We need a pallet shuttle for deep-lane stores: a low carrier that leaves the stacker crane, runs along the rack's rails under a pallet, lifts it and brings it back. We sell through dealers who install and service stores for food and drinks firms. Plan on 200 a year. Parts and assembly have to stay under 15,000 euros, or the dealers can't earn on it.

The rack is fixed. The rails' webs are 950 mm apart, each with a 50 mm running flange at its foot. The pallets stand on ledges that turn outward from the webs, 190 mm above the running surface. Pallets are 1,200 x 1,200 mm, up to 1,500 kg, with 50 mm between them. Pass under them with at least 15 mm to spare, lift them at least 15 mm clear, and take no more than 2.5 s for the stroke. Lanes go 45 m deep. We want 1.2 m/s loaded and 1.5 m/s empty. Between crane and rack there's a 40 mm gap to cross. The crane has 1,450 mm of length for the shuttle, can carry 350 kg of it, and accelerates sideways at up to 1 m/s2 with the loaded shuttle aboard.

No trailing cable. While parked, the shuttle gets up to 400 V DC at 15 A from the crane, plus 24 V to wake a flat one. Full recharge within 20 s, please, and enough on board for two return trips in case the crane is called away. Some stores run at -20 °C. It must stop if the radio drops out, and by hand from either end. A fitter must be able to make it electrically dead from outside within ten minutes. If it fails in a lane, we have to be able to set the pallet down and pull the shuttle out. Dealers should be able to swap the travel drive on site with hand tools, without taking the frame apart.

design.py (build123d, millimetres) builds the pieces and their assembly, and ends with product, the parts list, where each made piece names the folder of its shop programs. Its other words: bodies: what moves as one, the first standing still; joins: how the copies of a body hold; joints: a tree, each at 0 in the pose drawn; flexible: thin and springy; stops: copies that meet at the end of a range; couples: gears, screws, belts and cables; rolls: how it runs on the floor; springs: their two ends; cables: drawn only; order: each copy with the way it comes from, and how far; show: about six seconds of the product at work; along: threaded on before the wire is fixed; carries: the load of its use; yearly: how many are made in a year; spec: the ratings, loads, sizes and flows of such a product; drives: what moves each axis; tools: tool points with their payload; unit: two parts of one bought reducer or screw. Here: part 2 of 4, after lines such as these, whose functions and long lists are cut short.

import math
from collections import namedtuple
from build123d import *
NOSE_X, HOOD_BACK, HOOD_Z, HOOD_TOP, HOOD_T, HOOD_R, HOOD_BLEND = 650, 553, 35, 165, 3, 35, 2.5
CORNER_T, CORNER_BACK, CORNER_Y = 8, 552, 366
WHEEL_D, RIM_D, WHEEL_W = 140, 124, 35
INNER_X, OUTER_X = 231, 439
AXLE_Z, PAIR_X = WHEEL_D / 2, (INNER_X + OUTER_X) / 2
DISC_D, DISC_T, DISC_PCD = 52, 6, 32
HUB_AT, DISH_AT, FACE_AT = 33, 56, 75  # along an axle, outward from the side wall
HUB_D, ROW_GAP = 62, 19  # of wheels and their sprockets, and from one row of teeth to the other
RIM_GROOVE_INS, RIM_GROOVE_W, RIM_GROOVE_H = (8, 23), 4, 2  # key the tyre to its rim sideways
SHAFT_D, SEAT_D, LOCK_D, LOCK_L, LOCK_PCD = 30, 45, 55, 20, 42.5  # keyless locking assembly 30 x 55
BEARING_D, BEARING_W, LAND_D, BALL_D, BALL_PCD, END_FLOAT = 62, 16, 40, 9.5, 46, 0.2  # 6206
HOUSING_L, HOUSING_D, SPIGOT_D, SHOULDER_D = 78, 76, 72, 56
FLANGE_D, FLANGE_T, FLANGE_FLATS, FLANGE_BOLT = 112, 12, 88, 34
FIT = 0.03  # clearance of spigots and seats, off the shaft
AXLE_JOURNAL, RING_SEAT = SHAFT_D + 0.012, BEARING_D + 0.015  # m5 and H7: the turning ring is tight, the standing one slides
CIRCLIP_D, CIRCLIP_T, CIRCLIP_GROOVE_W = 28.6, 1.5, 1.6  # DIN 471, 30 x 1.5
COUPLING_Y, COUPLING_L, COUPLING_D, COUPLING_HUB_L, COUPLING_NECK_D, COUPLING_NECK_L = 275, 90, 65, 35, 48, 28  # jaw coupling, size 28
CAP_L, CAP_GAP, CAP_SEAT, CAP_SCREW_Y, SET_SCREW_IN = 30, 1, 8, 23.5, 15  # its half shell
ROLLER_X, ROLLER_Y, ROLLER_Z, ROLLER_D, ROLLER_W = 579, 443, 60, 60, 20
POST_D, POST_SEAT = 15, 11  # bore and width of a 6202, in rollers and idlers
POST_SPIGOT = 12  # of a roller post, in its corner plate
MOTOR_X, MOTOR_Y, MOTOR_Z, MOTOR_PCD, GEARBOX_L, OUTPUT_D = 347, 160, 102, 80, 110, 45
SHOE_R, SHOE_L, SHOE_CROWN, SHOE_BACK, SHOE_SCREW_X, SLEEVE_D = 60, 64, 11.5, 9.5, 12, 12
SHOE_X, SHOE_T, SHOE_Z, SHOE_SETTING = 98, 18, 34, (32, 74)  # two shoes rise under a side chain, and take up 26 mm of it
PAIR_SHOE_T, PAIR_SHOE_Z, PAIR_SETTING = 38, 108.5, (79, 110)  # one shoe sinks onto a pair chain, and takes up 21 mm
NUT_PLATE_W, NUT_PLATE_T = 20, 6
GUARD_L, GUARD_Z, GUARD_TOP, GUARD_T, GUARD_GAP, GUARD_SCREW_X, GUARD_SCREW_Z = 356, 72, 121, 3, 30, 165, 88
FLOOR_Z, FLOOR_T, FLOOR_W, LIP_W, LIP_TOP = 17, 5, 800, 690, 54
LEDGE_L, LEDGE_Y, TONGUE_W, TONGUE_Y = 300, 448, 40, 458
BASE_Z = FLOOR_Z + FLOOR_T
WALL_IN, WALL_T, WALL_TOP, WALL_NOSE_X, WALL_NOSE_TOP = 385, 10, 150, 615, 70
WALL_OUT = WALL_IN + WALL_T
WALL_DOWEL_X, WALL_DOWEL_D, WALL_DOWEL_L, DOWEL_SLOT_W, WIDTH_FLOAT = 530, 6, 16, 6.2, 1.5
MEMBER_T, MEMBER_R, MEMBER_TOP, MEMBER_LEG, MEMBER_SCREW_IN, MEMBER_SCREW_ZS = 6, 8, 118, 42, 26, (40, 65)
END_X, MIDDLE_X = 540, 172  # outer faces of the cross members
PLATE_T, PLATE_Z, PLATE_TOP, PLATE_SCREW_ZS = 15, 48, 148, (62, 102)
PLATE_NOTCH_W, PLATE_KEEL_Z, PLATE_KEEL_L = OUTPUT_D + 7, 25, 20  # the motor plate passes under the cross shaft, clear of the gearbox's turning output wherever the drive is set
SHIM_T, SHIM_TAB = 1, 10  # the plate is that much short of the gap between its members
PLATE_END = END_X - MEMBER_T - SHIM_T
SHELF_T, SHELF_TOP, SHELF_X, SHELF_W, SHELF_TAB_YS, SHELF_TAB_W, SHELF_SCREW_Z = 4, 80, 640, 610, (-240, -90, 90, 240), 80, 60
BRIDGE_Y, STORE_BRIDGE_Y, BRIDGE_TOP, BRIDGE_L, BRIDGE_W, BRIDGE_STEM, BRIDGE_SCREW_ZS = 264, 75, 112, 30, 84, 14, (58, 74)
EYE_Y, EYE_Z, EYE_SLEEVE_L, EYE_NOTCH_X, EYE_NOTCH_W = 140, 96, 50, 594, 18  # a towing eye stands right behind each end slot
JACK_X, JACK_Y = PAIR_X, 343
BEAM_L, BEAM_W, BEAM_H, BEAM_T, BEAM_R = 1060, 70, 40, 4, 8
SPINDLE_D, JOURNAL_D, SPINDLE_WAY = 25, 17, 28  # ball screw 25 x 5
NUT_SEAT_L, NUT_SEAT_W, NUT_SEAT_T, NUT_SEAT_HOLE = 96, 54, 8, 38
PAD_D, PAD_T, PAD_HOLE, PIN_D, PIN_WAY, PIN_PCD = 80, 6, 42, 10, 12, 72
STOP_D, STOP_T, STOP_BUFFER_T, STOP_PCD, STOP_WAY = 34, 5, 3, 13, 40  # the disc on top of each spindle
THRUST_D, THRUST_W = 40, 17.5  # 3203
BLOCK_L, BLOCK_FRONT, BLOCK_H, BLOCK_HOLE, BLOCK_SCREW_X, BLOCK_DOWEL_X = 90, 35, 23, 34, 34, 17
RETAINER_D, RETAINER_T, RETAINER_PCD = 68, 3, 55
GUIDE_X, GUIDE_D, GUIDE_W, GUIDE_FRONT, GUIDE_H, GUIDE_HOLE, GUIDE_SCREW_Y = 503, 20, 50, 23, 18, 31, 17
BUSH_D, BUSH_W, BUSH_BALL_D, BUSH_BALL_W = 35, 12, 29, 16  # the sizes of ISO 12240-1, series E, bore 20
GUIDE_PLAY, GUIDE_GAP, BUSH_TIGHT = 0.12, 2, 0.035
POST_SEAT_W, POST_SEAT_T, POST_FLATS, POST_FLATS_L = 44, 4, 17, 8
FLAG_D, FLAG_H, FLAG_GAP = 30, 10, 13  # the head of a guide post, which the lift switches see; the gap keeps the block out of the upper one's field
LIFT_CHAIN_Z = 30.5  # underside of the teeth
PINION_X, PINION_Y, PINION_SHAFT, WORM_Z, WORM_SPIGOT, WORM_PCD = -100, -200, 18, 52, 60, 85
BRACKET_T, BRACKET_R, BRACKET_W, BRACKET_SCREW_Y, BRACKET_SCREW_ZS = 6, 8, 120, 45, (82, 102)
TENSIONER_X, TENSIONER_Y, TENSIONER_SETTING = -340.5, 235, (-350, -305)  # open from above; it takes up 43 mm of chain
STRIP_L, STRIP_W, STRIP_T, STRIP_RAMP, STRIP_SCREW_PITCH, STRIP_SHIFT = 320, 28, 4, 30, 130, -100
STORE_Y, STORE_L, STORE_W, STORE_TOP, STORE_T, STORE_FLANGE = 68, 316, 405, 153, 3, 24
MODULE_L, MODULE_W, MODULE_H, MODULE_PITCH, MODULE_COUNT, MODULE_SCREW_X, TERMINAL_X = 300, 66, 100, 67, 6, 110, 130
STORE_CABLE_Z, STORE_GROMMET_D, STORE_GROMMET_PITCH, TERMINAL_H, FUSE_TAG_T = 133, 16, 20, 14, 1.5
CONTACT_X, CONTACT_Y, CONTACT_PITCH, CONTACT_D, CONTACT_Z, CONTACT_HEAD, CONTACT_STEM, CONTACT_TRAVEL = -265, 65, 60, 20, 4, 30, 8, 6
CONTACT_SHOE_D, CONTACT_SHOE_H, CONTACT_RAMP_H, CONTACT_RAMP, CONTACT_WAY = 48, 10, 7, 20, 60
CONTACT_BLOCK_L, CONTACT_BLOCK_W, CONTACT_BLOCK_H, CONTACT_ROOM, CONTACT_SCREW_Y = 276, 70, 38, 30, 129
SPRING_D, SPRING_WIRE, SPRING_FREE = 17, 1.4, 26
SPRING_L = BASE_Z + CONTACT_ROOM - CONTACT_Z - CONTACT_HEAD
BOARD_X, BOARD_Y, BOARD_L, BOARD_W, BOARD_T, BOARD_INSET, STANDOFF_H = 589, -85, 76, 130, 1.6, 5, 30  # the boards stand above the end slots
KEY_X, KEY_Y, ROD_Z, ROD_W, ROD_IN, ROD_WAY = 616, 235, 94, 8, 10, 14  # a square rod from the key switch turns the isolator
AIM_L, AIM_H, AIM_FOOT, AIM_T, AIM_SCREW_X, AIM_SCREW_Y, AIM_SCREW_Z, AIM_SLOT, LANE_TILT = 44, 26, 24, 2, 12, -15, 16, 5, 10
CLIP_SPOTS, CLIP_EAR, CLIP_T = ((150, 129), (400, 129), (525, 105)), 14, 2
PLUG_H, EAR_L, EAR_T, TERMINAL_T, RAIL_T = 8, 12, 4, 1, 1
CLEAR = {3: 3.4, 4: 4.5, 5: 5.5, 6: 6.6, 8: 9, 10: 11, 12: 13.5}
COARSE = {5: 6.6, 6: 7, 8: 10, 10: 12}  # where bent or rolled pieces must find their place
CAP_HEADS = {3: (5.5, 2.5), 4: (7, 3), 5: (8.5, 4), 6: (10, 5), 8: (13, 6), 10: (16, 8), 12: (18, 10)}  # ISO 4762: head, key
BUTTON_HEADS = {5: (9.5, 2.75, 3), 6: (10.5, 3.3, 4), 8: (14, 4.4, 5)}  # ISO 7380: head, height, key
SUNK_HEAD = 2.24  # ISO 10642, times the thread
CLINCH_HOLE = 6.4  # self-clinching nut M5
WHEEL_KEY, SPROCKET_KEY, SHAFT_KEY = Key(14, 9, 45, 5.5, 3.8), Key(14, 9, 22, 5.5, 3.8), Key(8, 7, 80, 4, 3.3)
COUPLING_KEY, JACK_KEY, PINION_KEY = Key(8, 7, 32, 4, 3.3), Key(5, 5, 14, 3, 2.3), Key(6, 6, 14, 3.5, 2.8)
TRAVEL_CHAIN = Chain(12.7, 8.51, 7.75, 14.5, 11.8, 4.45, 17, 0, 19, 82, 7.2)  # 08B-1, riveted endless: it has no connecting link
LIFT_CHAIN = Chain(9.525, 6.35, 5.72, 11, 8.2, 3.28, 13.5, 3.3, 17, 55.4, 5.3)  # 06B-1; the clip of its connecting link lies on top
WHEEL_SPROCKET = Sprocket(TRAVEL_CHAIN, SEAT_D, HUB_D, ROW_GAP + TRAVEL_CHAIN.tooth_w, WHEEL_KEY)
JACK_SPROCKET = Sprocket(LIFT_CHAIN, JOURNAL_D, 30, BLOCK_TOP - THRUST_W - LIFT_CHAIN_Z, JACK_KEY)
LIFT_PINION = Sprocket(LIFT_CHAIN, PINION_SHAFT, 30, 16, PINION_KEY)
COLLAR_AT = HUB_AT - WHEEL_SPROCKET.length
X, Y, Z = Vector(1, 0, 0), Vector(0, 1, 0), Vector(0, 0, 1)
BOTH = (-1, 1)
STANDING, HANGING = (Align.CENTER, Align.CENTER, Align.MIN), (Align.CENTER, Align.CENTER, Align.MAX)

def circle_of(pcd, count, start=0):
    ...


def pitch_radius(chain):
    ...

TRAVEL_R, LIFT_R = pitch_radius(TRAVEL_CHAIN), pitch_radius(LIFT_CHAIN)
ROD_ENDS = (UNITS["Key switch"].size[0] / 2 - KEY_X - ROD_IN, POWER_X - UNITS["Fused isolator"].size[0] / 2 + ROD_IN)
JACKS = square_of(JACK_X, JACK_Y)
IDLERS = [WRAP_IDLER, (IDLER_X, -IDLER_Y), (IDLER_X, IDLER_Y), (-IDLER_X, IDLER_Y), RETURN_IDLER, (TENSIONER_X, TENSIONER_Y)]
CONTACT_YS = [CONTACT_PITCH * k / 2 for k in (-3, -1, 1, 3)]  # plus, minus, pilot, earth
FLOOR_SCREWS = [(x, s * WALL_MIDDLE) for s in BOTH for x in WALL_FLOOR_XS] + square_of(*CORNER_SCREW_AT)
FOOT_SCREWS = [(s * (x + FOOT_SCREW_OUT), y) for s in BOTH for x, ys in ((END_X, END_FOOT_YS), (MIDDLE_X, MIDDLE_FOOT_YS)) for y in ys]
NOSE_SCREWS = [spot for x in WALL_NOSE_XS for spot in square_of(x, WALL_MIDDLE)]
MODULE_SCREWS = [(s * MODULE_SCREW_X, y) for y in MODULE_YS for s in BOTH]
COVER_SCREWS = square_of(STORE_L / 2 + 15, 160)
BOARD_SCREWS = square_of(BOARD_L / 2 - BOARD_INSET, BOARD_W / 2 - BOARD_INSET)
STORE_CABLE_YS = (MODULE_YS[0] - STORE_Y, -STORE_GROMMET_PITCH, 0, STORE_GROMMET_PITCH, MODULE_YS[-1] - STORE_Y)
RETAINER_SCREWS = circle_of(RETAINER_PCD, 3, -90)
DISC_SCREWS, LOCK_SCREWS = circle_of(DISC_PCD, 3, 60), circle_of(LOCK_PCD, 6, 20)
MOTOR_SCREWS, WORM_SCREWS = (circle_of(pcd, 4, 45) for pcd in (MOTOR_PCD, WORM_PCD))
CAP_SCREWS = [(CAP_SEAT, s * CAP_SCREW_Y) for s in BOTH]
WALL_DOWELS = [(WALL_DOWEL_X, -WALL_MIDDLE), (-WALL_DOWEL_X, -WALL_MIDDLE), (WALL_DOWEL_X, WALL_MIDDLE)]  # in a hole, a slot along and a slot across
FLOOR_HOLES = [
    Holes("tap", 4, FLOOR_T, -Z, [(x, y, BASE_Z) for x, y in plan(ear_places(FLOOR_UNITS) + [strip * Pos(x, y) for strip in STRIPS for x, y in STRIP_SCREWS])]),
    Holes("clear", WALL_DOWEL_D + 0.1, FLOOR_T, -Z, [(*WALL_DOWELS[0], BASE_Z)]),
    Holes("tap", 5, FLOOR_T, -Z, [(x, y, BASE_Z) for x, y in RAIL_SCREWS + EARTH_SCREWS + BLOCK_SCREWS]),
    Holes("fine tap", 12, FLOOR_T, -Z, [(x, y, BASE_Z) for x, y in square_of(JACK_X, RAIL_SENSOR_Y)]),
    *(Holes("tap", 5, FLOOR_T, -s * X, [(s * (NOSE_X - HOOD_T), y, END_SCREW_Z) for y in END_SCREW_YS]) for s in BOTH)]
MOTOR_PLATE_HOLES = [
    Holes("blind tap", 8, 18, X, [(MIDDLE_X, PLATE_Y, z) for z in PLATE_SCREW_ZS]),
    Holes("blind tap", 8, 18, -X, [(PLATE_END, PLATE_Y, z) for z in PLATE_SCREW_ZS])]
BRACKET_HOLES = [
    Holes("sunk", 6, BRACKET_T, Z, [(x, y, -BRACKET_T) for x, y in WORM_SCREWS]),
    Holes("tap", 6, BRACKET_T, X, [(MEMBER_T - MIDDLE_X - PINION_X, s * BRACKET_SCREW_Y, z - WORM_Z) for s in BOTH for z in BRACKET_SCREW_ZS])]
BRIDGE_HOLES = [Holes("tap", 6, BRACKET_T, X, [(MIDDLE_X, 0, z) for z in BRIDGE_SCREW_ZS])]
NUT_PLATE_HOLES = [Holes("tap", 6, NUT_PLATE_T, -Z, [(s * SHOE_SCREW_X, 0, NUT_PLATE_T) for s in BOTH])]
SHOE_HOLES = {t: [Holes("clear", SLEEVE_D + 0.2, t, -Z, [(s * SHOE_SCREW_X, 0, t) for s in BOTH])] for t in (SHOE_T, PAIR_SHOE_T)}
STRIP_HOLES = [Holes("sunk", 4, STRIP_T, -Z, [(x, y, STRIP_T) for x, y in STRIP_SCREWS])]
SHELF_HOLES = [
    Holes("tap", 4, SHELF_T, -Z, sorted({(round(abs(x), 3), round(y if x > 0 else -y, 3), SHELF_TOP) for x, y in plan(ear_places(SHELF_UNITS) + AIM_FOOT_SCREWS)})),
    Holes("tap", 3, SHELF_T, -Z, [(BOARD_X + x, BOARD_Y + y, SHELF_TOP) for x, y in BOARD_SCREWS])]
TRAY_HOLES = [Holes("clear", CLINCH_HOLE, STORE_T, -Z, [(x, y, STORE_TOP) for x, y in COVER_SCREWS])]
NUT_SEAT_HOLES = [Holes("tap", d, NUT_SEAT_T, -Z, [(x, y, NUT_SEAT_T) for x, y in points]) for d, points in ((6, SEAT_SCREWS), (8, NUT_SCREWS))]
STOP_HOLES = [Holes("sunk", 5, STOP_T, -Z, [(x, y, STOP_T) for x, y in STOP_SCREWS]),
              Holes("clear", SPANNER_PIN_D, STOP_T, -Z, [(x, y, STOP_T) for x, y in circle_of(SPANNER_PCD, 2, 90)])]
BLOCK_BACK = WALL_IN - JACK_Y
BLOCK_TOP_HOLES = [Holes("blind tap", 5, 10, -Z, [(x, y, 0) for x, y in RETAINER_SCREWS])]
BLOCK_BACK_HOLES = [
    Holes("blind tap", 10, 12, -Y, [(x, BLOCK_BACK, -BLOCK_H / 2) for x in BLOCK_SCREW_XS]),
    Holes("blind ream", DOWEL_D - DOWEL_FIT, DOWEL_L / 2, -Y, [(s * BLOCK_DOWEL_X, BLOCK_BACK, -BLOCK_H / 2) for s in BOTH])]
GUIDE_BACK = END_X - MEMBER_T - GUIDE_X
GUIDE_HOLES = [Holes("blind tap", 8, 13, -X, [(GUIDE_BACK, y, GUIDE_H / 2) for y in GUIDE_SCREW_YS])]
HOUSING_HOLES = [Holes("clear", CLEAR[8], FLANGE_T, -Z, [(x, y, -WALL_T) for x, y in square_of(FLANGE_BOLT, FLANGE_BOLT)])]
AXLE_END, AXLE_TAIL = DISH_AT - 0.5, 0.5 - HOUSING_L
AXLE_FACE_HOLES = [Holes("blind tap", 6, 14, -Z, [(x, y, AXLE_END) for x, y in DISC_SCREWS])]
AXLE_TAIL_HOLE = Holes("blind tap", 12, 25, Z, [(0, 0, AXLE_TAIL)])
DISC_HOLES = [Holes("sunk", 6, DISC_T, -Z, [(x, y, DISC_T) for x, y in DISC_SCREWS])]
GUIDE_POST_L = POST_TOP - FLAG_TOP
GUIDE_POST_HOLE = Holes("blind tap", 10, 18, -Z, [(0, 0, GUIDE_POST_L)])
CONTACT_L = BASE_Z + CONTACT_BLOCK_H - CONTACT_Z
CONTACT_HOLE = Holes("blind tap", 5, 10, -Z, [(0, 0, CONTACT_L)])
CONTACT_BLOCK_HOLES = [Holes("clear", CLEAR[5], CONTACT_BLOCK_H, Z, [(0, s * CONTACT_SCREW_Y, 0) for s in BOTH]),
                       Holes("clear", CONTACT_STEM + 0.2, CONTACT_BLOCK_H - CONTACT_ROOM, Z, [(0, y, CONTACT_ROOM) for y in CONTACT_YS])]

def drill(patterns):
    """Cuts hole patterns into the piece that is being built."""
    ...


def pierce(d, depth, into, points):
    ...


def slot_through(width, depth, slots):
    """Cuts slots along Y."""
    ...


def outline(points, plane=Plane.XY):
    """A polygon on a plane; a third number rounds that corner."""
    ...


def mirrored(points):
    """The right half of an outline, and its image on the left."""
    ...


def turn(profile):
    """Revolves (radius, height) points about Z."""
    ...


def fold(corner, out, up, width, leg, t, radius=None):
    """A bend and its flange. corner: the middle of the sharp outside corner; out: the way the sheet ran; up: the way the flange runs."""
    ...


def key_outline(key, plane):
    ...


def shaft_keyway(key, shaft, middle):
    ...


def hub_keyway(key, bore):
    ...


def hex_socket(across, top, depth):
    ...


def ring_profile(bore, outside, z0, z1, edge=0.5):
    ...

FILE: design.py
def make_floor():
    lip, side = NOSE_X - HOOD_T, FLOOR_W / 2
    near, far = JACK_X - TONGUE_W / 2, JACK_X + TONGUE_W / 2
    quarter = [(lip - 2 * FLOOR_T, LIP_W / 2), (WALL_NOSE_X + 3, LIP_W / 2, 4), (WALL_NOSE_X + 3, side, 4), (far, side, 4), (far, TONGUE_Y, 12),
               (near, TONGUE_Y, 12), (near, side, 4), (LEDGE_L / 2, side, 4), (LEDGE_L / 2, LEDGE_Y, 8)]
    half = [(x, -y, *r) for x, y, *r in reversed(quarter)] + quarter
    near_screws, far_screws = ([(x, y) for x, y in FLOOR_SCREWS + NOSE_SCREWS if s * y > 0] for s in BOTH)
    with BuildPart() as floor:
        extrude(outline(mirrored(half), Plane.XY.offset(FLOOR_Z)), amount=FLOOR_T)
        for s in BOTH:
            fold((s * lip, 0, FLOOR_Z), s * X, Z, LIP_W, LIP_TOP - FLOOR_Z, FLOOR_T)
        chamfer(floor.edges().filter_by(Axis.X).group_by(Axis.Z)[-1], 10)
        for d, points in ((COARSE[6], near_screws + MODULE_SCREWS), (COARSE[5], FOOT_SCREWS), (CLEAR[8], IDLERS[:-1])):
            pierce(d, FLOOR_T, Z, [(x, y, FLOOR_Z) for x, y in points])
        with BuildSketch(Plane.XY.offset(FLOOR_Z)):
            with Locations((CONTACT_X, CONTACT_Y)):
                SlotCenterToCenter(CONTACT_YS[-1] - CONTACT_YS[0], CONTACT_WAY, rotation=90)
            with Locations(*far_screws):
                SlotOverall(6 + 2 * WIDTH_FLOAT, COARSE[6], rotation=90)
            with Locations(WALL_DOWELS[1], Location(WALL_DOWELS[2], 90)):
                SlotCenterToCenter(2 * WIDTH_FLOAT, DOWEL_SLOT_W)
            with Locations((sum(TENSIONER_SETTING) / 2, TENSIONER_Y)):
                SlotCenterToCenter(TENSIONER_SETTING[1] - TENSIONER_SETTING[0], CLEAR[8])
        extrude(amount=FLOOR_T, mode=Mode.SUBTRACT)
        drill(FLOOR_HOLES)
    return floor.part


def make_motor_plate():
    """Its notch opens upward: with the half shells off and four bolts out, gearmotor and cross shaft lift out, and the plate stays."""
    gap, keel = PLATE_NOTCH_W / 2, PLATE_KEEL_L / 2
    under = [(MIDDLE_X, PLATE_Z, 2), (INNER_X - keel, PLATE_KEEL_Z, 6), (INNER_X + keel, PLATE_KEEL_Z, 6), (2 * INNER_X - MIDDLE_X, PLATE_Z, 6), (PLATE_END, PLATE_Z, 2)]
    crown = [(MOTOR_X + 72, MEMBER_TOP, 10), (MOTOR_X + 52, PLATE_TOP, 10), (MOTOR_X - 52, PLATE_TOP, 10), (MOTOR_X - 72, MEMBER_TOP, 10)]
    notch = [(INNER_X + gap, MEMBER_TOP, 3), (INNER_X + gap, AXLE_Z - gap, gap - 1), (INNER_X - gap, AXLE_Z - gap, gap - 1), (INNER_X - gap, MEMBER_TOP, 3)]
    edge = [*under, (PLATE_END, MEMBER_TOP, 2), *crown, *notch, (MIDDLE_X, MEMBER_TOP, 2)]
    with BuildPart() as plate:
        extrude(outline(edge, Plane.XZ.offset(-MOTOR_Y)), amount=-PLATE_T)
        pierce(COARSE[10], PLATE_T, Y, [(MOTOR_X + x, MOTOR_Y, MOTOR_Z + z) for x, z in MOTOR_SCREWS])
        drill(MOTOR_PLATE_HOLES)
    return plate.part


def make_plate_shim():
    """Slid in round the motor plate's screws: none, one or two, as the gap asks."""
    with BuildPart() as shim:
        with BuildSketch():
            with Locations((-PLATE_T / 2, PLATE_Z)):
                RectangleRounded(PLATE_T + SHIM_TAB, MEMBER_TOP - PLATE_Z, 2, align=(Align.MIN, Align.MIN))
            with Locations(*((-PLATE_T / 2, z) for z in PLATE_SCREW_ZS)):
                SlotCenterToCenter(PLATE_T, CLEAR[8], mode=Mode.SUBTRACT)
        extrude(amount=SHIM_T)
    return shim.part


def make_lift_bracket():
    back = MEMBER_T - MIDDLE_X - PINION_X
    root, half = back + BRACKET_R + BRACKET_T, BRACKET_W / 2
    with BuildPart() as bracket:
        extrude(outline([(root, -half), (50, -half, 10), (50, half, 10), (root, half)]), amount=-BRACKET_T)
        fold((back, 0, -BRACKET_T), -X, Z, BRACKET_W, MEMBER_TOP - WORM_Z + BRACKET_T, BRACKET_T, BRACKET_R)
        pierce(WORM_SPIGOT + 0.3, BRACKET_T, -Z, [(0, 0, 0)])
        drill(BRACKET_HOLES)
    return bracket.part


def make_cable_bridge():
    """Cables are tied down on it where they pass under a rib of the deck, and over a coupling."""
    near, far, stem, wing = INNER_X - BRIDGE_L / 2, INNER_X + BRIDGE_L / 2, BRIDGE_STEM / 2, BRIDGE_W / 2
    side = [(MIDDLE_X + BRACKET_R + BRACKET_T, stem), (near, stem, 4), (near, wing, 4), (far, wing, 4)]
    with BuildPart() as bridge:
        extrude(outline([(x, -y, *r) for x, y, *r in side] + side[::-1], Plane.XY.offset(BRIDGE_TOP)), amount=-BRACKET_T)
        fold((MIDDLE_X, 0, BRIDGE_TOP), -X, -Z, BRIDGE_STEM, BRIDGE_TOP - BRIDGE_SCREW_ZS[0] + stem, BRACKET_T, BRACKET_R)
        drill(BRIDGE_HOLES)
    return bridge.part


def make_sensor_shelf():
    root, half = END_X + 2 * SHELF_T, SHELF_W / 2
    with BuildPart() as shelf:
        near, far = EYE_Y - EYE_NOTCH_W / 2, EYE_Y + EYE_NOTCH_W / 2
        notch = [(SHELF_X, near, 4), (EYE_NOTCH_X, near, 4), (EYE_NOTCH_X, far, 4), (SHELF_X, far, 4)]
        extrude(outline([(root, -half), (SHELF_X, -half, 8), *notch, (SHELF_X, half, 8), (root, half)], Plane.XY.offset(SHELF_TOP)), amount=-SHELF_T)
        for y in SHELF_TAB_YS:
            fold((END_X, y, SHELF_TOP), -X, -Z, SHELF_TAB_W, SHELF_TOP - SHELF_SCREW_Z + 11, SHELF_T)
        pierce(CLEAR[5], SHELF_T, X, [(END_X, y, SHELF_SCREW_Z) for y in SHELF_TAB_YS])
        drill(SHELF_HOLES)
    return shelf.part


def make_sensor_bracket():
    half, bend = AIM_L / 2, 2 * AIM_T
    with BuildPart() as bracket:
        extrude(outline([(-half, -bend), (-half, -AIM_FOOT, 3), (half, -AIM_FOOT, 3), (half, -bend)]), amount=AIM_T)
        fold((0, 0, 0), Y, Z, AIM_L, AIM_H, AIM_T)
        fillet(bracket.edges().filter_by(Axis.Y).group_by(Axis.Z)[-1], 3)
        pierce(CLEAR[4], AIM_T, Z, [(AIM_SCREW_X, AIM_SCREW_Y, 0)])
        pierce(CLEAR[4], AIM_T, -Y, [(AIM_SCREW_X, 0, AIM_SCREW_Z)])
        with BuildSketch():
            with Locations((-AIM_SCREW_X, AIM_SCREW_Y)):
                SlotCenterToCenter(4, AIM_SLOT, rotation=90)
        extrude(amount=AIM_T, mode=Mode.SUBTRACT)
        slot_through(AIM_SLOT, AIM_T, [[(-AIM_SCREW_X, -AIM_T, AIM_SCREW_Z + rise) for rise in (-5, 2)]])
    return bracket.part


def make_store_tray():
    bend = 2 * STORE_T
    with BuildPart() as tray:
        with Locations((0, 0, BASE_Z)):
            Box(STORE_L - 2 * bend, STORE_W, STORE_T, align=STANDING)
        for s in BOTH:
            fold((s * STORE_L / 2, 0, BASE_Z), s * X, Z, STORE_W, STORE_TOP - BASE_Z - bend, STORE_T)
            fold((s * (STORE_L / 2 - STORE_T), 0, STORE_TOP), Z, s * X, STORE_W, STORE_FLANGE + STORE_T, STORE_T)
        pierce(CLEAR[6], STORE_T, Z, [(x, y - STORE_Y, BASE_Z) for x, y in MODULE_SCREWS])
        pierce(STORE_GROMMET_D, STORE_T, X, [(-STORE_L / 2, y, STORE_CABLE_Z) for y in STORE_CABLE_YS])
        drill(TRAY_HOLES)
    return tray.part


def make_store_cover():
    top, side = STORE_TOP + STORE_T, STORE_W / 2 + STORE_T + 1.5
    with BuildPart() as cover:
        with BuildSketch(Plane.XY.offset(STORE_TOP)):
            Rectangle(STORE_L, 2 * (side - 2 * STORE_T))
            RectangleRounded(STORE_L + 2 * STORE_FLANGE, STORE_W - 30, 6)
        extrude(amount=STORE_T)
        for s in BOTH:
            fold((0, s * side, top), s * Y, -Z, STORE_L, top - BASE_Z - 2, STORE_T)
        pierce(COARSE[5], STORE_T, -Z, [(x, y, top) for x, y in COVER_SCREWS])
    return cover.part


# ---------------------------------------------------------------- wheels and axles; Z runs outward from the side wall
TYRE_BACK = FACE_AT - WHEEL_W
RIM_GROOVES = [(TYRE_BACK + start, TYRE_BACK + start + RIM_GROOVE_W) for start in RIM_GROOVE_INS]


def rim(grooved=True):
    r, root = RIM_D / 2, RIM_D / 2 - RIM_GROOVE_H
    grooves = [point for z0, z1 in RIM_GROOVES for point in ((r, z0), (root, z0), (root, z1), (r, z1))]
    return [(r, TYRE_BACK), *(grooves if grooved else []), (r, FACE_AT)]


def wheel_outside(grooved=True):
    return [(HUB_D / 2 - 0.5, HUB_AT), (HUB_D / 2, HUB_AT + 0.5), (HUB_D / 2, TYRE_BACK), *rim(grooved)]


def wheel_inside(bore):
    """The dish and the bore, from the rim inward."""
    r = RIM_D / 2
    return [(r - 5, FACE_AT), (r - 6, FACE_AT - 1), (r - 9, DISH_AT + 6), (r - 15, DISH_AT + 4), (r - 18, DISH_AT),
            (bore / 2 + 0.5, DISH_AT), (bore / 2, DISH_AT - 0.5), (bore / 2, HUB_AT + 1), (bore / 2 + 1, HUB_AT)]


def make_wheel():
    with BuildPart() as wheel:
        turn(wheel_outside() + wheel_inside(SEAT_D))
        hub_keyway(WHEEL_KEY, SEAT_D)
    return wheel.part


def make_drive_wheel():
    with BuildPart() as wheel:
        turn(wheel_outside() + wheel_inside(LOCK_D))
    return wheel.part


def make_tyre():
    r = WHEEL_D / 2
    with BuildPart() as tyre:
        turn([(r, TYRE_BACK, 2.5), (r, FACE_AT, 2.5), *reversed(rim())])
    return tyre.part


DISC_PROFILE = ring_profile(8, DISC_D, 0, DISC_T)


def make_hub_disc():
    with BuildPart() as disc:
        turn(DISC_PROFILE)
        drill(DISC_HOLES)
    return disc.part


def housing_profile():
    spigot, flange, body, seat, shoulder = (SPIGOT_D - FIT) / 2, FLANGE_D / 2, HOUSING_D / 2, RING_SEAT / 2, SHOULDER_D / 2
    back, tail, depth = -WALL_T - FLANGE_T, -HOUSING_L, BEARING_W + END_FLOAT / 2
    return [(seat + 0.8, tail), (body - 1, tail), (body, tail + 1), (body, back), (flange - 0.5, back), (flange, back + 0.5), (flange, -WALL_T - 0.5),
            (flange - 0.5, -WALL_T), (spigot, -WALL_T), (spigot, -1), (spigot - 1, 0), (seat + 0.8, 0), (seat, -0.8), (seat, -depth),
            (shoulder, -depth), (shoulder, tail + depth), (seat, tail + depth), (seat, tail + 0.8)]


def make_bearing_housing():
    with BuildPart() as housing:
        turn(housing_profile())
        Box(FLANGE_D + 2, FLANGE_FLATS, 2 * HOUSING_L + 2, mode=Mode.INTERSECT)
        drill(HOUSING_HOLES)
    return housing.part


JOURNALS = [(-HOUSING_L, BEARING_W - HOUSING_L), (-BEARING_W, 0)]
AXLE_RELIEF = (SHAFT_D - 0.3, JOURNALS[0][1] + 1, JOURNALS[1][0] - 1)  # diameter, from, to
CIRCLIP_GROOVE = (CIRCLIP_D, -HOUSING_L - CIRCLIP_GROOVE_W, -HOUSING_L)
SHAFT_GROOVES = [(CIRCLIP_D, y, y + CIRCLIP_GROOVE_W) for y in (MOTOR_Y - GEARBOX_L - CIRCLIP_GROOVE_W, MOTOR_Y)]
COUPLING_AT = COUPLING_Y - WALL_OUT
DRIVE_TAIL, SHAFT_END = COUPLING_AT - COUPLING_HUB_L, COUPLING_Y - COUPLING_L + CAP_L - 0.5
DRIVEN_KEYS = [(WHEEL_KEY, SEAT_D, (COLLAR_AT + AXLE_END) / 2)]
DRIVE_KEYS = [(SPROCKET_KEY, SEAT_D, COLLAR_AT + WHEEL_SPROCKET.length / 2), (COUPLING_KEY, SHAFT_D, COUPLING_AT - 1 - COUPLING_KEY.length / 2)]
SHAFT_KEYS = [(SHAFT_KEY, SHAFT_D, MOTOR_Y - GEARBOX_L / 2), *((COUPLING_KEY, SHAFT_D, s * (SHAFT_END - 2.5 - COUPLING_KEY.length / 2)) for s in BOTH)]


def axle_middle(stock):
    """From the outer journal to the seat: a shoulder for the inner ring, and a collar for the sprocket. stock: left on the journals for grinding."""
    collar = 27
    return [(AXLE_JOURNAL / 2 + stock, 0), (19, 0), (19, 1), (collar - 0.5, 1), (collar, 1.5), (collar, COLLAR_AT - 0.5), (collar - 0.5, COLLAR_AT), ((SEAT_D - FIT) / 2, COLLAR_AT)]


def driven_axle_profile(stock=0):
    journal, seat = AXLE_JOURNAL / 2 + stock, (SEAT_D - FIT) / 2
    return [(0, AXLE_TAIL), (journal - 1, AXLE_TAIL), (journal, AXLE_TAIL + 1), *axle_middle(stock), (seat, AXLE_END - 0.8), (seat - 0.8, AXLE_END), (0, AXLE_END)]


def drive_axle_profile(stock=0):
    """A tail for the coupling, and an end for the locking assembly."""
    free, seat, step = (SHAFT_D - FIT) / 2, (SEAT_D - FIT) / 2, HUB_AT - 0.5
    return [(0, DRIVE_TAIL), (free - 1, DRIVE_TAIL), (free, DRIVE_TAIL + 1), (free, CIRCLIP_GROOVE[1]), (AXLE_JOURNAL / 2 + stock, -HOUSING_L), *axle_middle(stock),
            (seat, step - 0.8), (seat - 0.8, step), (free, step), (free, DISH_AT - 1), (free - 1, DISH_AT), (0, DISH_AT)]


def groove(d, z0, z1, outside):
    revolve(outline([(d / 2, z0), (outside / 2, z0), (outside / 2, z1), (d / 2, z1)], Plane.XZ), Axis.Z, mode=Mode.SUBTRACT)


def make_driven_axle():
    with BuildPart() as axle:
        turn(driven_axle_profile())
        groove(*AXLE_RELIEF, SEAT_D)
        shaft_keyway(*DRIVEN_KEYS[0])
        drill([*AXLE_FACE_HOLES, AXLE_TAIL_HOLE])
    return axle.part


def make_drive_axle():
    with BuildPart() as axle:
        turn(drive_axle_profile())
        groove(*AXLE_RELIEF, SEAT_D)
        groove(*CIRCLIP_GROOVE, SEAT_D)
        for seat in DRIVE_KEYS:
            shaft_keyway(*seat)
    return axle.part


SHAFT_PROFILE = [(0, -SHAFT_END), *((SHAFT_D / 2 - FIT / 2 - edge, z) for edge, z in ((1, -SHAFT_END), (0, 1 - SHAFT_END), (0, SHAFT_END - 1), (1, SHAFT_END))), (0, SHAFT_END)]


def make_cross_shaft():
    """Sits between circlips in the gearbox's hollow output. The couplings at its ends set the drive on the axle line, and take up what the frame is out in width and angle."""
    with BuildPart() as shaft:
        turn(SHAFT_PROFILE)
        for seat in SHAFT_GROOVES:
            groove(*seat, SEAT_D)
        for seat in SHAFT_KEYS:
            shaft_keyway(*seat)
    return shaft.part


BEARING_SPACER_PROFILE = ring_profile(SHAFT_D + 0.2, 38, BEARING_W - HOUSING_L, -BEARING_W)


def make_bearing_spacer():
    with BuildPart() as spacer:
        turn(BEARING_SPACER_PROFILE)
    return spacer.part


def post_profile(foot, foot_h, height, spigot_l=0):
    """A hollow post that carries a 6202 bearing at that height."""
    seat, top, spigot = (POST_D - FIT) / 2, height + POST_SEAT - 0.2, (POST_SPIGOT - FIT) / 2
    below = [(spigot - 0.5, -spigot_l), (spigot, 0.5 - spigot_l), (spigot, 0)] if spigot_l else []
    return [(CLEAR[8] / 2, -spigot_l), *below, (foot / 2, 0), (foot / 2, foot_h - 0.5), (foot / 2 - 0.5, foot_h), (10, foot_h), (10, height), (seat, height),
            (seat, top - 0.5), (seat - 0.5, top), (CLEAR[8] / 2, top)]


IDLER_Z = LIFT_CHAIN_Z + (LIFT_CHAIN.tooth_w - POST_SEAT) / 2
ROLLER_POST_PROFILE = post_profile(24, 20, ROLLER_Z - BASE_Z - CORNER_T, CORNER_T - 1)
IDLER_POST_PROFILE = post_profile(29, 4, IDLER_Z - BASE_Z)


def make_roller_post():
    with BuildPart() as post:
        turn(ROLLER_POST_PROFILE)
    return post.part


def make_idler_post():
    with BuildPart() as post:
        turn(IDLER_POST_PROFILE)
    return post.part


# ---------------------------------------------------------------- sprockets and chains
def toothed(chain, z):
    """ISO 606 teeth: a seat for the roller, and flanks that curve away to the tip. A gap lies on +X."""
    r, tip, seat, flank = pitch_radius(chain), chain.tip / 2, 0.505 * chain.roller + 0.1, 0.12 * chain.roller * (chain.teeth + 2)
    outward = Vector(-1, 0).rotate(Axis.Z, -62)
    root, centre = Vector(r, 0) + outward * seat, Vector(r, 0) + outward * (seat + flank)
    swing = math.degrees(math.acos((tip ** 2 + centre.length ** 2 - flank ** 2) / (2 * tip * centre.length)))
    crest = (centre.normalized() * tip).rotate(Axis.Z, -swing)
    with BuildSketch() as teeth:
        with BuildLine():
            for k in range(chain.teeth):
                here, on = 360 * k / chain.teeth, 360 * (k + 1) / chain.teeth
                above, below = (lambda v, a: v.rotate(Axis.Z, a)), (lambda v, a: Vector(v.X, -v.Y).rotate(Axis.Z, a))
                RadiusArc(below(crest, here), below(root, here), -flank)
                ThreePointArc(below(root, here), above(Vector(r - seat, 0), here), above(root, here))
                RadiusArc(above(root, here), above(crest, here), -flank)
                RadiusArc(above(crest, here), below(crest, on), -tip)
        make_face()
    return Pos(0, 0, z) * teeth.face()


def sprocket_profile(wheel):
    """The turned blank: hub from Z 0, teeth at the far end."""
    bore, hub, tip, top = wheel.bore / 2, wheel.hub / 2, wheel.chain.tip / 2, wheel.length
    under = top - wheel.chain.tooth_w
    return [(bore + 0.5, 0), (hub - 2, 0), (hub, 2), (hub, under), (tip - 3, under), (tip, under + 0.8), (tip, top - 0.8), (tip - 3, top),
            (bore + 0.5, top), (bore, top - 0.5), (bore, 0.5)]


def double_profile():
    """The blank of a wheel's sprocket, before it is grooved between its rows."""
    bore, tip, top = WHEEL_SPROCKET.bore / 2, TRAVEL_CHAIN.tip / 2, WHEEL_SPROCKET.length
    return [(bore + 0.5, 0), (tip - 3, 0), (tip, 0.8), (tip, top - 0.8), (tip - 3, top), (bore + 0.5, top), (bore, top - 0.5), (bore, 0.5)]


def sprocket(wheel):
    with BuildPart() as part:
        turn(sprocket_profile(wheel))
        extrude(toothed(wheel.chain, 0), amount=wheel.length, mode=Mode.INTERSECT)
        hub_keyway(wheel.key, wheel.bore)
    return part.part

def make_wheel_sprocket():
    """The inner row takes the side chain, the outer one the pair chain."""
    hub, tip, near, far = HUB_D / 2, TRAVEL_CHAIN.tip / 2, TRAVEL_CHAIN.tooth_w, ROW_GAP
    with BuildPart() as part:
        turn(double_profile())
        revolve(outline([(hub, near), (tip - 3, near), (tip, near - 0.8), (tip, far + 0.8), (tip - 3, far), (hub, far)], Plane.XZ), Axis.Z, mode=Mode.SUBTRACT)
        extrude(toothed(TRAVEL_CHAIN, 0), amount=WHEEL_SPROCKET.length, mode=Mode.INTERSECT)
        hub_keyway(WHEEL_KEY, SEAT_D)
    return part.part


def make_jack_sprocket():
    return sprocket(JACK_SPROCKET)


def make_lift_pinion():
    return sprocket(LIFT_PINION)


# A loop lists its wheels anticlockwise: (x, y, radius, sense); sense is -1 where the chain passes on the inner side.
SHOE_PATH, SHOE_DEPTH, DRIVE_PHASE = SHOE_R + TRAVEL_CHAIN.plate / 2, SHOE_R - SHOE_CROWN, 90
SIDE_LOOP = [(INNER_X, AXLE_Z, TRAVEL_R, 1), (-INNER_X, AXLE_Z, TRAVEL_R, 1), *((s * SHOE_X, SHOE_Z - SHOE_DEPTH, SHOE_PATH, -1) for s in BOTH)]
PAIR_LOOP = [(INNER_X - PAIR_X, AXLE_Z, TRAVEL_R, 1), (OUTER_X - PAIR_X, AXLE_Z, TRAVEL_R, 1), (0, PAIR_SHOE_Z + SHOE_DEPTH, SHOE_PATH, -1)]
LIFT_WHEELS = {"jack 1": (*JACKS[0], 1), "lift gear": (PINION_X, PINION_Y, -1), "idler 1": (*IDLERS[0], 1), "idler 2": (*IDLERS[1], -1), "jack 3": (*JACKS[2], 1),
               "jack 4": (*JACKS[3], 1), "idler 3": (*IDLERS[2], -1), "idler 4": (*IDLERS[3], -1), "jack 2": (*JACKS[1], 1), "idler 6": (*IDLERS[5], -1), "idler 5": (*IDLERS[4], 1)}
LIFT_LOOP = [(x, y, LIFT_R, sense) for x, y, sense in LIFT_WHEELS.values()]


def wraps(loop):
    """For each wheel, the angle at which the chain meets it and the angle through which it lies on it."""
    ways = [math.atan2(y1 - y0, x1 - x0) - math.asin((s1 * r1 - s0 * r0) / math.hypot(x1 - x0, y1 - y0))
            for (x0, y0, r0, s0), (x1, y1, r1, s1) in zip(loop, loop[1:] + loop[:1])]
    return [(ways[k - 1] - s * math.pi / 2, s * (ways[k] - ways[k - 1]) % math.tau) for k, (_, _, _, s) in enumerate(loop)]


def on_wheel(wheel, angle, offset=0):
    x, y, r, s = wheel
    return Vector(x + (r + s * offset) * math.cos(angle), y + (r + s * offset) * math.sin(angle))


def lay_chain(chain, loop, phase=0):
    """The middle of every roller, and the angle at which each wheel has a roller in a gap. The first wheel stands at phase."""
    lies = wraps(loop)
    steps = [2 * math.asin(chain.pitch / 2 / r) for _, _, r, _ in loop]
    spans = [(on_wheel(loop[k], a + loop[k][3] * w), on_wheel(loop[(k + 1) % len(loop)], lies[(k + 1) % len(loop)][0])) for k, (a, w) in enumerate(lies)]
    wound, free = sum(w / step for (_, w), step in zip(lies, steps)), sum((b - a).length for a, b in spans)
    link = free / (2 * round((wound + free / chain.pitch) / 2) - wound)
    rollers, phases, u = [], [], (math.radians(phase) - lies[0][0]) % steps[0] / steps[0]
    for wheel, (start, wrap), step, (a, b) in zip(loop, lies, steps, spans):
        phases.append(math.degrees(start + wheel[3] * u * step))
        while u < wrap / step:
            rollers.append(on_wheel(wheel, start + wheel[3] * u * step))
            u += 1
        u -= wrap / step
        while u < (b - a).length / link:
            rollers.append(a + (b - a).normalized() * u * link)
            u += 1
        u -= (b - a).length / link
    return rollers, phases


def loop_face(loop, offset):
    lies = wraps(loop)
    arcs = [[on_wheel(wheel, start + wheel[3] * wrap * part, offset) for part in (0, 0.5, 1)] for wheel, (start, wrap) in zip(loop, lies)]
    with BuildSketch() as shape:
        with BuildLine():
            for arc, following in zip(arcs, arcs[1:] + arcs[:1]):
                ThreePointArc(*arc)
                Line(arc[2], following[0])
        make_face()
    return shape.face()


def roller_chain(chain, loop, phase=0):
    rollers = lay_chain(chain, loop, phase)[0]
    with BuildPart() as part:
        with BuildSketch(*(Plane.XY.offset(z) for z in (chain.inner / 2, -chain.outer / 2))):
            add(loop_face(loop, chain.plate / 2))
            add(loop_face(loop, -chain.plate / 2), mode=Mode.SUBTRACT)
        extrude(amount=(chain.outer - chain.inner) / 2, dir=Z)
        with Locations(*rollers):
            Cylinder(chain.roller / 2, chain.inner)
            Cylinder(chain.pin / 2, chain.over_pins)
        if chain.clip:
            with BuildSketch(Plane.XY.offset(chain.outer / 2)):
                SlotCenterPoint((rollers[-2] + rollers[-1]) / 2, rollers[-1], chain.roller)
            extrude(amount=(chain.over_pins - chain.outer) / 2 + chain.clip)
    return part.part


def make_side_chain():
    return roller_chain(TRAVEL_CHAIN, SIDE_LOOP, DRIVE_PHASE)


def make_pair_chain():
    return roller_chain(TRAVEL_CHAIN, PAIR_LOOP, DRIVE_PHASE)


def make_lift_chain():
    return roller_chain(LIFT_CHAIN, LIFT_LOOP)


def shoe(thickness):
    with BuildPart() as part:
        with BuildSketch() as shape:
            with Locations((0, -SHOE_DEPTH)):
                Circle(SHOE_R)
            with Locations((0, -SHOE_BACK)):
                Rectangle(SHOE_L, SHOE_R, align=(Align.CENTER, Align.MIN), mode=Mode.INTERSECT)
            fillet(shape.vertices().filter_by(lambda v: abs(v.X) > 1), 4)
        extrude(amount=thickness)
        drill(SHOE_HOLES[thickness])
    return part.part


def make_tension_shoe():
    return shoe(SHOE_T)


def make_pair_shoe():
    return shoe(PAIR_SHOE_T)


def make_chain_strip():
    """Carries the lift chain, which lies on its side, by the ends of its pins."""
    run = STRIP_T / 2 / math.tan(math.radians(STRIP_RAMP))
    with BuildPart() as strip:
        extrude(outline(mirrored([(STRIP_L / 2 + run, 0), (STRIP_L / 2 - run, STRIP_T)]), Plane.XZ), amount=STRIP_W / 2, both=True)
        drill(STRIP_HOLES)
    return strip.part


def make_nut_plate():
    """Lies behind the wall's slots; the shoe's screws clamp steel sleeves against the wall, not the plastic."""
    with BuildPart() as plate:
        with BuildSketch():
            RectangleRounded(2 * SHOE_SCREW_X + NUT_PLATE_W, NUT_PLATE_W, 4)
        extrude(amount=NUT_PLATE_T)
        drill(NUT_PLATE_HOLES)
    return plate.part


GUARD_Y = WALL_OUT + GUARD_GAP + GUARD_T


def make_chain_guard():
    """Covers the upper strand, and keeps the side sensor's cable off the chain."""
    with BuildPart() as guard:
        extrude(outline(mirrored([(GUARD_L / 2, GUARD_Z, 8), (GUARD_L / 2, GUARD_TOP - 2 * GUARD_T)]), Plane.XZ.offset(-GUARD_Y)), amount=GUARD_T)
        fold((0, GUARD_Y, GUARD_TOP), Z, -Y, GUARD_L, GUARD_GAP, GUARD_T)
        pierce(CLEAR[6], GUARD_T, -Y, [(s * GUARD_SCREW_X, GUARD_Y, GUARD_SCREW_Z) for s in BOTH])
    return guard.part


# ---------------------------------------------------------------- jacks and guides
def make_jack_block():
    with BuildPart() as block:
        with Locations((0, BLOCK_BACK, 0)):
            Box(BLOCK_L, BLOCK_BACK + BLOCK_FRONT, BLOCK_H, align=(Align.CENTER, Align.MAX, Align.MAX))
        chamfer(block.edges().filter_by(Axis.Z).group_by(Axis.Y)[0], 16)
        pierce(THRUST_D, THRUST_W, -Z, [(0, 0, 0)])
        pierce(BLOCK_HOLE, BLOCK_H, -Z, [(0, 0, 0)])
        chamfer(block.edges().filter_by(GeomType.CIRCLE).group_by(Axis.Z)[-1], 0.5)
        drill(BLOCK_TOP_HOLES + BLOCK_BACK_HOLES)
    return block.part


def make_bearing_retainer():
    with BuildPart() as retainer:
        with BuildSketch():
            Circle(RETAINER_D / 2)
            Circle(SPINDLE_WAY / 2, mode=Mode.SUBTRACT)
            with Locations(*RETAINER_SCREWS):
                Circle(CLEAR[5] / 2, mode=Mode.SUBTRACT)
        extrude(amount=RETAINER_T)
    return retainer.part


def make_nut_seat():
    """Widens the nut's flange for the pad."""
    with BuildPart() as seat:
        with BuildSketch():
            RectangleRounded(NUT_SEAT_L, NUT_SEAT_W, 12)
            Circle(NUT_SEAT_HOLE / 2, mode=Mode.SUBTRACT)
        extrude(amount=NUT_SEAT_T)
        drill(NUT_SEAT_HOLES)
    return seat.part


def make_nut_pad():
    """Its bore bulges by under a millimetre, and stands 4 mm off the stop disc and 8.5 mm off the spindle."""
    with BuildPart() as pad:
        with BuildSketch():
            Circle(PAD_D / 2)
            Rectangle(PAD_D + 2, NUT_SEAT_W, mode=Mode.INTERSECT)
            Circle(PAD_HOLE / 2, mode=Mode.SUBTRACT)
            with PolarLocations(PIN_PCD / 2 + PIN_D / 2, 2):
                SlotCenterToCenter(PIN_D, PIN_D + 0.5, mode=Mode.SUBTRACT)
        extrude(amount=PAD_T)
    return pad.part


def make_stop_disc():
    with BuildPart() as disc:
        with BuildSketch():
            Circle(STOP_D / 2)
        extrude(amount=STOP_T)
        drill(STOP_HOLES)
    return disc.part


BUSH_SEAT_DEPTH = (GUIDE_H + BUSH_W) / 2


def make_guide_block():
    with BuildPart() as block:
        with Locations((GUIDE_BACK, 0, 0)):
            Box(GUIDE_BACK + GUIDE_FRONT, GUIDE_W, GUIDE_H, align=(Align.MAX, Align.CENTER, Align.MIN))
        chamfer(block.edges().filter_by(Axis.Z).group_by(Axis.X)[0], 8)
        pierce(BUSH_D, BUSH_SEAT_DEPTH, -Z, [(0, 0, GUIDE_H)])
        pierce(GUIDE_HOLE, GUIDE_H, Z, [(0, 0, 0)])
        chamfer(block.edges().filter_by(GeomType.CIRCLE).group_by(Axis.Z)[-1], 0.5)
        drill(GUIDE_HOLES)
    return block.part


POST_FOOT = -FLAG_H - POST_FLATS_L


def guide_post_profile():
    r, head = (GUIDE_D - GUIDE_PLAY) / 2, FLAG_D / 2
    return [(0, POST_FOOT), (r - 0.5, POST_FOOT), (r, POST_FOOT + 0.5), (r, -FLAG_H), (head - 1, -FLAG_H), (head, 1 - FLAG_H), (head, -0.5), (head - 0.5, 0),
            (r, 0), (r, GUIDE_POST_L - 1), (r - 1, GUIDE_POST_L), (0, GUIDE_POST_L)]


def make_guide_post():
    """A spanner holds it by the flats under its head."""
    with BuildPart() as post:
        turn(guide_post_profile())
        with Locations(*((0, s * (POST_FLATS + GUIDE_D) / 2, POST_FOOT) for s in BOTH)):
            Box(GUIDE_D, GUIDE_D, POST_FLATS_L, align=STANDING, mode=Mode.SUBTRACT)
        drill([GUIDE_POST_HOLE])
    return post.part


# ---------------------------------------------------------------- charging contacts and board
CONTACT_BORE = CONTACT_D + 0.4


def make_contact_block():
    with BuildPart() as block:
        with BuildSketch():
            SlotOverall(CONTACT_BLOCK_L, CONTACT_BLOCK_W, rotation=90)
        extrude(amount=CONTACT_BLOCK_H)
        pierce(CONTACT_BORE, CONTACT_ROOM, Z, [(0, y, 0) for y in CONTACT_YS])
        drill(CONTACT_BLOCK_HOLES)
    return block.part


def contact_profile():
    """A shoe whose ramp is higher than the travel, the shank, a shoulder that ends the travel, and the stem."""
    shoe_r, r, stem, shoulder = CONTACT_SHOE_D / 2, CONTACT_D / 2, CONTACT_STEM / 2, CONTACT_HEAD + SPRING_L - CONTACT_TRAVEL
    tip = shoe_r - CONTACT_RAMP_H / math.tan(math.radians(CONTACT_RAMP))
    return [(0, 0), (tip, 0), (shoe_r, CONTACT_RAMP_H), (shoe_r, CONTACT_SHOE_H - 0.5), (shoe_r - 0.5, CONTACT_SHOE_H), (r, CONTACT_SHOE_H), (r, CONTACT_HEAD - 0.5),
            (r - 0.5, CONTACT_HEAD), (6, CONTACT_HEAD), (6, shoulder), (stem, shoulder), (stem, CONTACT_L - 0.4), (stem - 0.4, CONTACT_L), (0, CONTACT_L)]


def make_contact_pin():
    with BuildPart() as pin:
        turn(contact_profile())
        drill([CONTACT_HOLE])
    return pin.part


def make_contact_spring():
    with BuildPart() as spring:
        with BuildSketch():
            Circle(SPRING_D / 2)
            Circle(SPRING_D / 2 - SPRING_WIRE, mode=Mode.SUBTRACT)
        extrude(amount=SPRING_L)
    return spring.part


def make_sensor_board():
    with BuildPart() as board:
        with BuildSketch():
            Rectangle(BOARD_L, BOARD_W)
            with Locations(*BOARD_SCREWS):
                Circle(1.6, mode=Mode.SUBTRACT)
        extrude(amount=BOARD_T)
    return board.part


# ---------------------------------------------------------------- standard parts
def make_cap_screw(d, length):
    head, key = CAP_HEADS[d]
    with BuildPart() as screw:
        turn([(0, -length), (d / 2 - 0.5, -length), (d / 2, 0.5 - length), (d / 2, 0), (head / 2, 0), (head / 2, 0.9 * d), (head / 2 - 0.1 * d, d), (0, d)])
        hex_socket(key, d, 0.55 * d)
    return screw.part


def make_button_screw(d, length):
    head, height, key = BUTTON_HEADS[d]
    with BuildPart() as screw:
        with BuildSketch(Plane.XZ):
            with BuildLine():
                Polyline((0.2 * head, height), (0, height), (0, -length), (d / 2 - 0.5, -length), (d / 2, 0.5 - length), (d / 2, 0), (head / 2, 0), (head / 2, 0.15 * height))
                RadiusArc((head / 2, 0.15 * height), (0.2 * head, height), -0.6 * head)
            make_face()
        revolve(axis=Axis.Z)
        hex_socket(key, height, 0.6 * height)
    return screw.part


def make_sunk_screw(d, length, key):
    head = SUNK_HEAD * d
    with BuildPart() as screw:
        turn([(0, -length), (d / 2 - 0.5, -length), (d / 2, 0.5 - length), (d / 2, (d - head) / 2), (head / 2, 0), (0, 0)])
        hex_socket(key, 0, 0.43 * d)
    return screw.part


def make_hex_bolt(d, across, height, length):
    with BuildPart() as bolt:
        with BuildSketch():
            RegularPolygon(across / 2, 6, major_radius=False)
        extrude(amount=height)
        turn([(0, -length), (d / 2 - 0.5, -length), (d / 2, 0.5 - length), (d / 2, 0), (0, 0)])
    return bolt.part


def make_set_screw():
    with BuildPart() as screw:
        turn([(0, -8), (2.4, -8), (3, -7.4), (3, 0), (0, 0)])
        hex_socket(3, 0, 3)
    return screw.part


def make_nut(d, across, height):
    with BuildPart() as nut:
        with BuildSketch():
            RegularPolygon(across / 2, 6, major_radius=False)
            Circle(d / 2, mode=Mode.SUBTRACT)
        extrude(amount=height)
    return nut.part


def make_shoulder_screw():
    shank = BEAM_T + PAD_T
    with BuildPart() as screw:
        turn([(0, -shank - 13), (3.5, -shank - 13), (4, -shank - 12.5), (4, -shank), (PIN_D / 2, -shank), (PIN_D / 2, 0), (8, 0), (8, 6.4), (7.4, 7), (0, 7)])
        hex_socket(5, 7, 4)
    return screw.part


def make_coach_bolt():
    with BuildPart() as bolt:
        with BuildSketch(Plane.XZ):
            with BuildLine():
                Polyline((0, 4.5), (0, -35), (3.5, -35), (4, -34.5), (4, 0), (10, 0), (10, 0.8))
                RadiusArc((10, 0.8), (0, 4.5), -16)
            make_face()
        revolve(axis=Axis.Z)
        Box(8.4, 8.4, 4.5, align=HANGING)
    return bolt.part


def make_circlip():
    with BuildPart() as clip:
        with BuildSketch():
            with Locations((0.8, 0)):
                Circle(CIRCLIP_D / 2 + 2.7)
            with Locations(*((-CIRCLIP_D / 2 - 2, 4 * s) for s in BOTH)):
                Circle(3)
                Circle(1, mode=Mode.SUBTRACT)
            Circle(CIRCLIP_D / 2, mode=Mode.SUBTRACT)
            Rectangle(CIRCLIP_D, 3, align=(Align.MAX, Align.CENTER), mode=Mode.SUBTRACT)
        extrude(amount=CIRCLIP_T)
    return clip.part


def make_clinch_nut():
    with BuildPart() as nut:
        turn([(2.5, -0.9), (CLINCH_HOLE / 2, -0.9), (CLINCH_HOLE / 2, 0), (4.35, 0), (4.35, 2), (2.5, 2)])
    return nut.part


def make_ring(bore, outside, height):
    """Washers, sleeves and bushes."""
    with BuildPart() as ring:
        turn(ring_profile(bore, outside, 0, height, min(0.5, height / 10)))
    return ring.part


def make_dowel(d, length):
    with BuildPart() as pin:
        turn([(0, 0), (0.4 * d, 0), (d / 2, 0.1 * d), (d / 2, length - 0.1 * d), (0.4 * d, length), (0, length)])
    return pin.part


def make_key(key):
    with BuildPart() as part:
        extrude(key_outline(key, Plane.XY), amount=key.h)
    return part.part


def make_inner_ring(bore, outside, width):
    with BuildPart() as ring:
        turn(ring_profile(bore, outside, 0, width, 0.6))
    return ring.part


def make_outer_ring(bore, outside, width):
    """The outer ring with its balls and seals, which stand back from the faces."""
    r0, r1, seal = bore / 2 + 0.05, outside / 2, outside / 2 - 0.2 * (outside - bore)
    with BuildPart() as ring:
        turn([(r0, 0.7), (seal, 0.7), (seal, 0), (r1 - 0.6, 0), (r1, 0.6), (r1, width - 0.6), (r1 - 0.6, width), (seal, width), (seal, width - 0.7), (r0, width - 0.7)])
    return ring.part


def make_wheel_inner_ring():
    with BuildPart() as ring:
        add(make_inner_ring(SHAFT_D, LAND_D, BEARING_W))
        with Locations((0, 0, BEARING_W / 2)):
            Torus(BALL_PCD / 2, BALL_D / 2 + 0.05, mode=Mode.SUBTRACT)
    return ring.part


def make_wheel_outer_ring():
    """It slides in its seat; its balls, in the inner ring's raceway, hold it along the axle."""
    with BuildPart() as ring:
        add(make_outer_ring(LAND_D, BEARING_D, BEARING_W))
        with Locations((0, 0, BEARING_W / 2)):
            Torus(BALL_PCD / 2, BALL_D / 2)
    return ring.part


def make_guide_bush():
    with BuildPart() as ring:
        turn(ring_profile(GUIDE_D, BUSH_D + BUSH_TIGHT, -BUSH_W / 2, BUSH_W / 2))
        Sphere(BUSH_BALL_D / 2 + 0.02, mode=Mode.SUBTRACT)
    return ring.part


def make_guide_ball():
    with BuildPart() as ball:
        turn(ring_profile(GUIDE_D, BUSH_D, -BUSH_BALL_W / 2, BUSH_BALL_W / 2))
        Sphere(BUSH_BALL_D / 2, mode=Mode.INTERSECT)
    return ball.part


def make_guide_roller():
    low, r = (POST_SEAT - ROLLER_W) / 2, ROLLER_D / 2
    with BuildPart() as roller:
        turn([(10.55, 0.7), (16, 0.7), (16, low), (r, low, 2), (r, low + ROLLER_W, 2), (16, low + ROLLER_W), (16, POST_SEAT - 0.7), (10.55, POST_SEAT - 0.7)])
    return roller.part


def make_idler():
    with BuildPart() as idler:
        extrude(toothed(LIFT_CHAIN, LIFT_CHAIN_Z - IDLER_Z), amount=LIFT_CHAIN.tooth_w, dir=Z)
        turn(ring_profile(22, 35, 0.7, POST_SEAT - 0.7))
        pierce(21.1, POST_SEAT, Z, [(0, 0, 0)])
    return idler.part


def make_locking_assembly():
    """As its screws have spread it."""
    with BuildPart() as lock:
        turn(ring_profile(SHAFT_D - 2 * FIT, LOCK_D + FIT, DISH_AT - LOCK_L, DISH_AT))
        pierce(6, LOCK_L, -Z, [(x, y, DISH_AT) for x, y in LOCK_SCREWS])
    return lock.part


COUPLING_END, CAP_SCREW_AT, SET_SCREW_AT = COUPLING_AT - COUPLING_L, COUPLING_AT - COUPLING_L + CAP_L / 2, COUPLING_AT - SET_SCREW_IN


def make_coupling():
    """Both hubs with the spider between them. The inner hub is a trough, open toward +X."""
    bore, r, neck = SHAFT_D / 2, COUPLING_D / 2, COUPLING_NECK_D / 2
    step = COUPLING_AT - COUPLING_NECK_L
    with BuildPart() as coupling:
        turn([(bore + 0.5, COUPLING_AT), (neck - 0.5, COUPLING_AT), (neck, COUPLING_AT - 0.5), (neck, step), (r, step), (r, COUPLING_END), (bore, COUPLING_END), (bore, COUPLING_AT - 0.5)])
        for z in (DRIVE_TAIL - 2.5, COUPLING_END + COUPLING_HUB_L):
            groove(COUPLING_D - 6, z, z + 2.5, COUPLING_D + 2)
        with Locations((0, 0, DRIVE_TAIL)):
            Box(bore + COUPLING_KEY.hub_depth, COUPLING_KEY.w, COUPLING_HUB_L, align=(Align.MIN, Align.CENTER, Align.MIN), mode=Mode.SUBTRACT)
        with Locations((-CAP_GAP / 2, 0, COUPLING_END)):
            Box(COUPLING_D, COUPLING_D + 2, CAP_L + 0.2, align=(Align.MIN, Align.CENTER, Align.MIN), mode=Mode.SUBTRACT)
        pierce(8, r, -X, [(0, y, CAP_SCREW_AT) for _, y in CAP_SCREWS])
        pierce(6, neck - bore, -X, [(neck, 0, SET_SCREW_AT)])
    return coupling.part


def make_half_shell():
    with BuildPart() as cap:
        turn(ring_profile(SHAFT_D - FIT, COUPLING_D, COUPLING_END, COUPLING_END + CAP_L))
        split(bisect_by=Plane.YZ.offset(CAP_GAP / 2))
        with Locations((0, 0, CAP_SCREW_AT)):
            hub_keyway(COUPLING_KEY, SHAFT_D)
        pierce(CLEAR[8], CAP_SEAT, -X, [(x, y, CAP_SCREW_AT) for x, y in CAP_SCREWS])
        pierce(14, COUPLING_D, X, [(x, y, CAP_SCREW_AT) for x, y in CAP_SCREWS])
    return cap.part


def make_towing_eye():
    with BuildPart() as eye:
        with Locations((0, 0, 26)):
            Torus(21, 6, rotation=(90, 0, 0))
        turn([(0, 0), (15, 0), (15, 6), (9, 12), (0, 12)])
        pierce(12, 17, Z, [(0, 0, -2)])
        split(bisect_by=Plane.XY)
    return eye.part


def make_switch_rod():
    with BuildPart() as rod:
        Box(ROD_W, ROD_W, ROD_ENDS[1] - ROD_ENDS[0], align=STANDING)
        chamfer(rod.edges().filter_by(Plane.XY), 0.8)
    return rod.part


def make_store_fuse():
    with BuildPart() as fuse:
        with BuildSketch():
            SlotCenterToCenter(MODULE_PITCH, 12)
            with Locations(*circle_of(MODULE_PITCH, 2)):
                Circle(CLEAR[5] / 2, mode=Mode.SUBTRACT)
        extrude(amount=FUSE_TAG_T)
        Cylinder(9, 46, rotation=(0, 90, 0))
    return fuse.part


def make_grommet(hole, wall):
    r, bore, lip = hole / 2, hole / 2 - 2.5, hole / 2 + (2 if hole > 20 else 1)
    with BuildPart() as grommet:
        turn([(bore, 2), (lip, 2), (lip, 0), (r, 0), (r, -wall), (lip, -wall), (lip, -wall - 2), (bore, -wall - 2)])
    return grommet.part


def make_cable_clip():
    with BuildPart() as clip:
        Box(10, 14, 10, align=STANDING)
        extrude(outline([(-5, 7), (5, 7), (5, 19, 2), (-5, 19, 2)]), amount=CLIP_T)
        extrude(Plane.YZ.offset(-5) * Pos(0, 5) * outline([(-6, -3, 2.9), (6, -3, 2.9), (6, 3, 2.9), (-6, 3, 2.9)]), amount=10, mode=Mode.SUBTRACT)
        pierce(CLEAR[4], CLIP_T, Z, [(0, CLIP_EAR, 0)])
    return clip.part


def make_cable_lug():
    with BuildPart() as lug:
        with BuildSketch():
            Circle(7)
            Rectangle(20, 7, align=(Align.MIN, Align.CENTER))
            Circle(2.65, mode=Mode.SUBTRACT)
        extrude(amount=TERMINAL_T)
        with Locations((15, 0, 4)):
            Cylinder(3.5, 10, rotation=(0, 90, 0))
    return lug.part
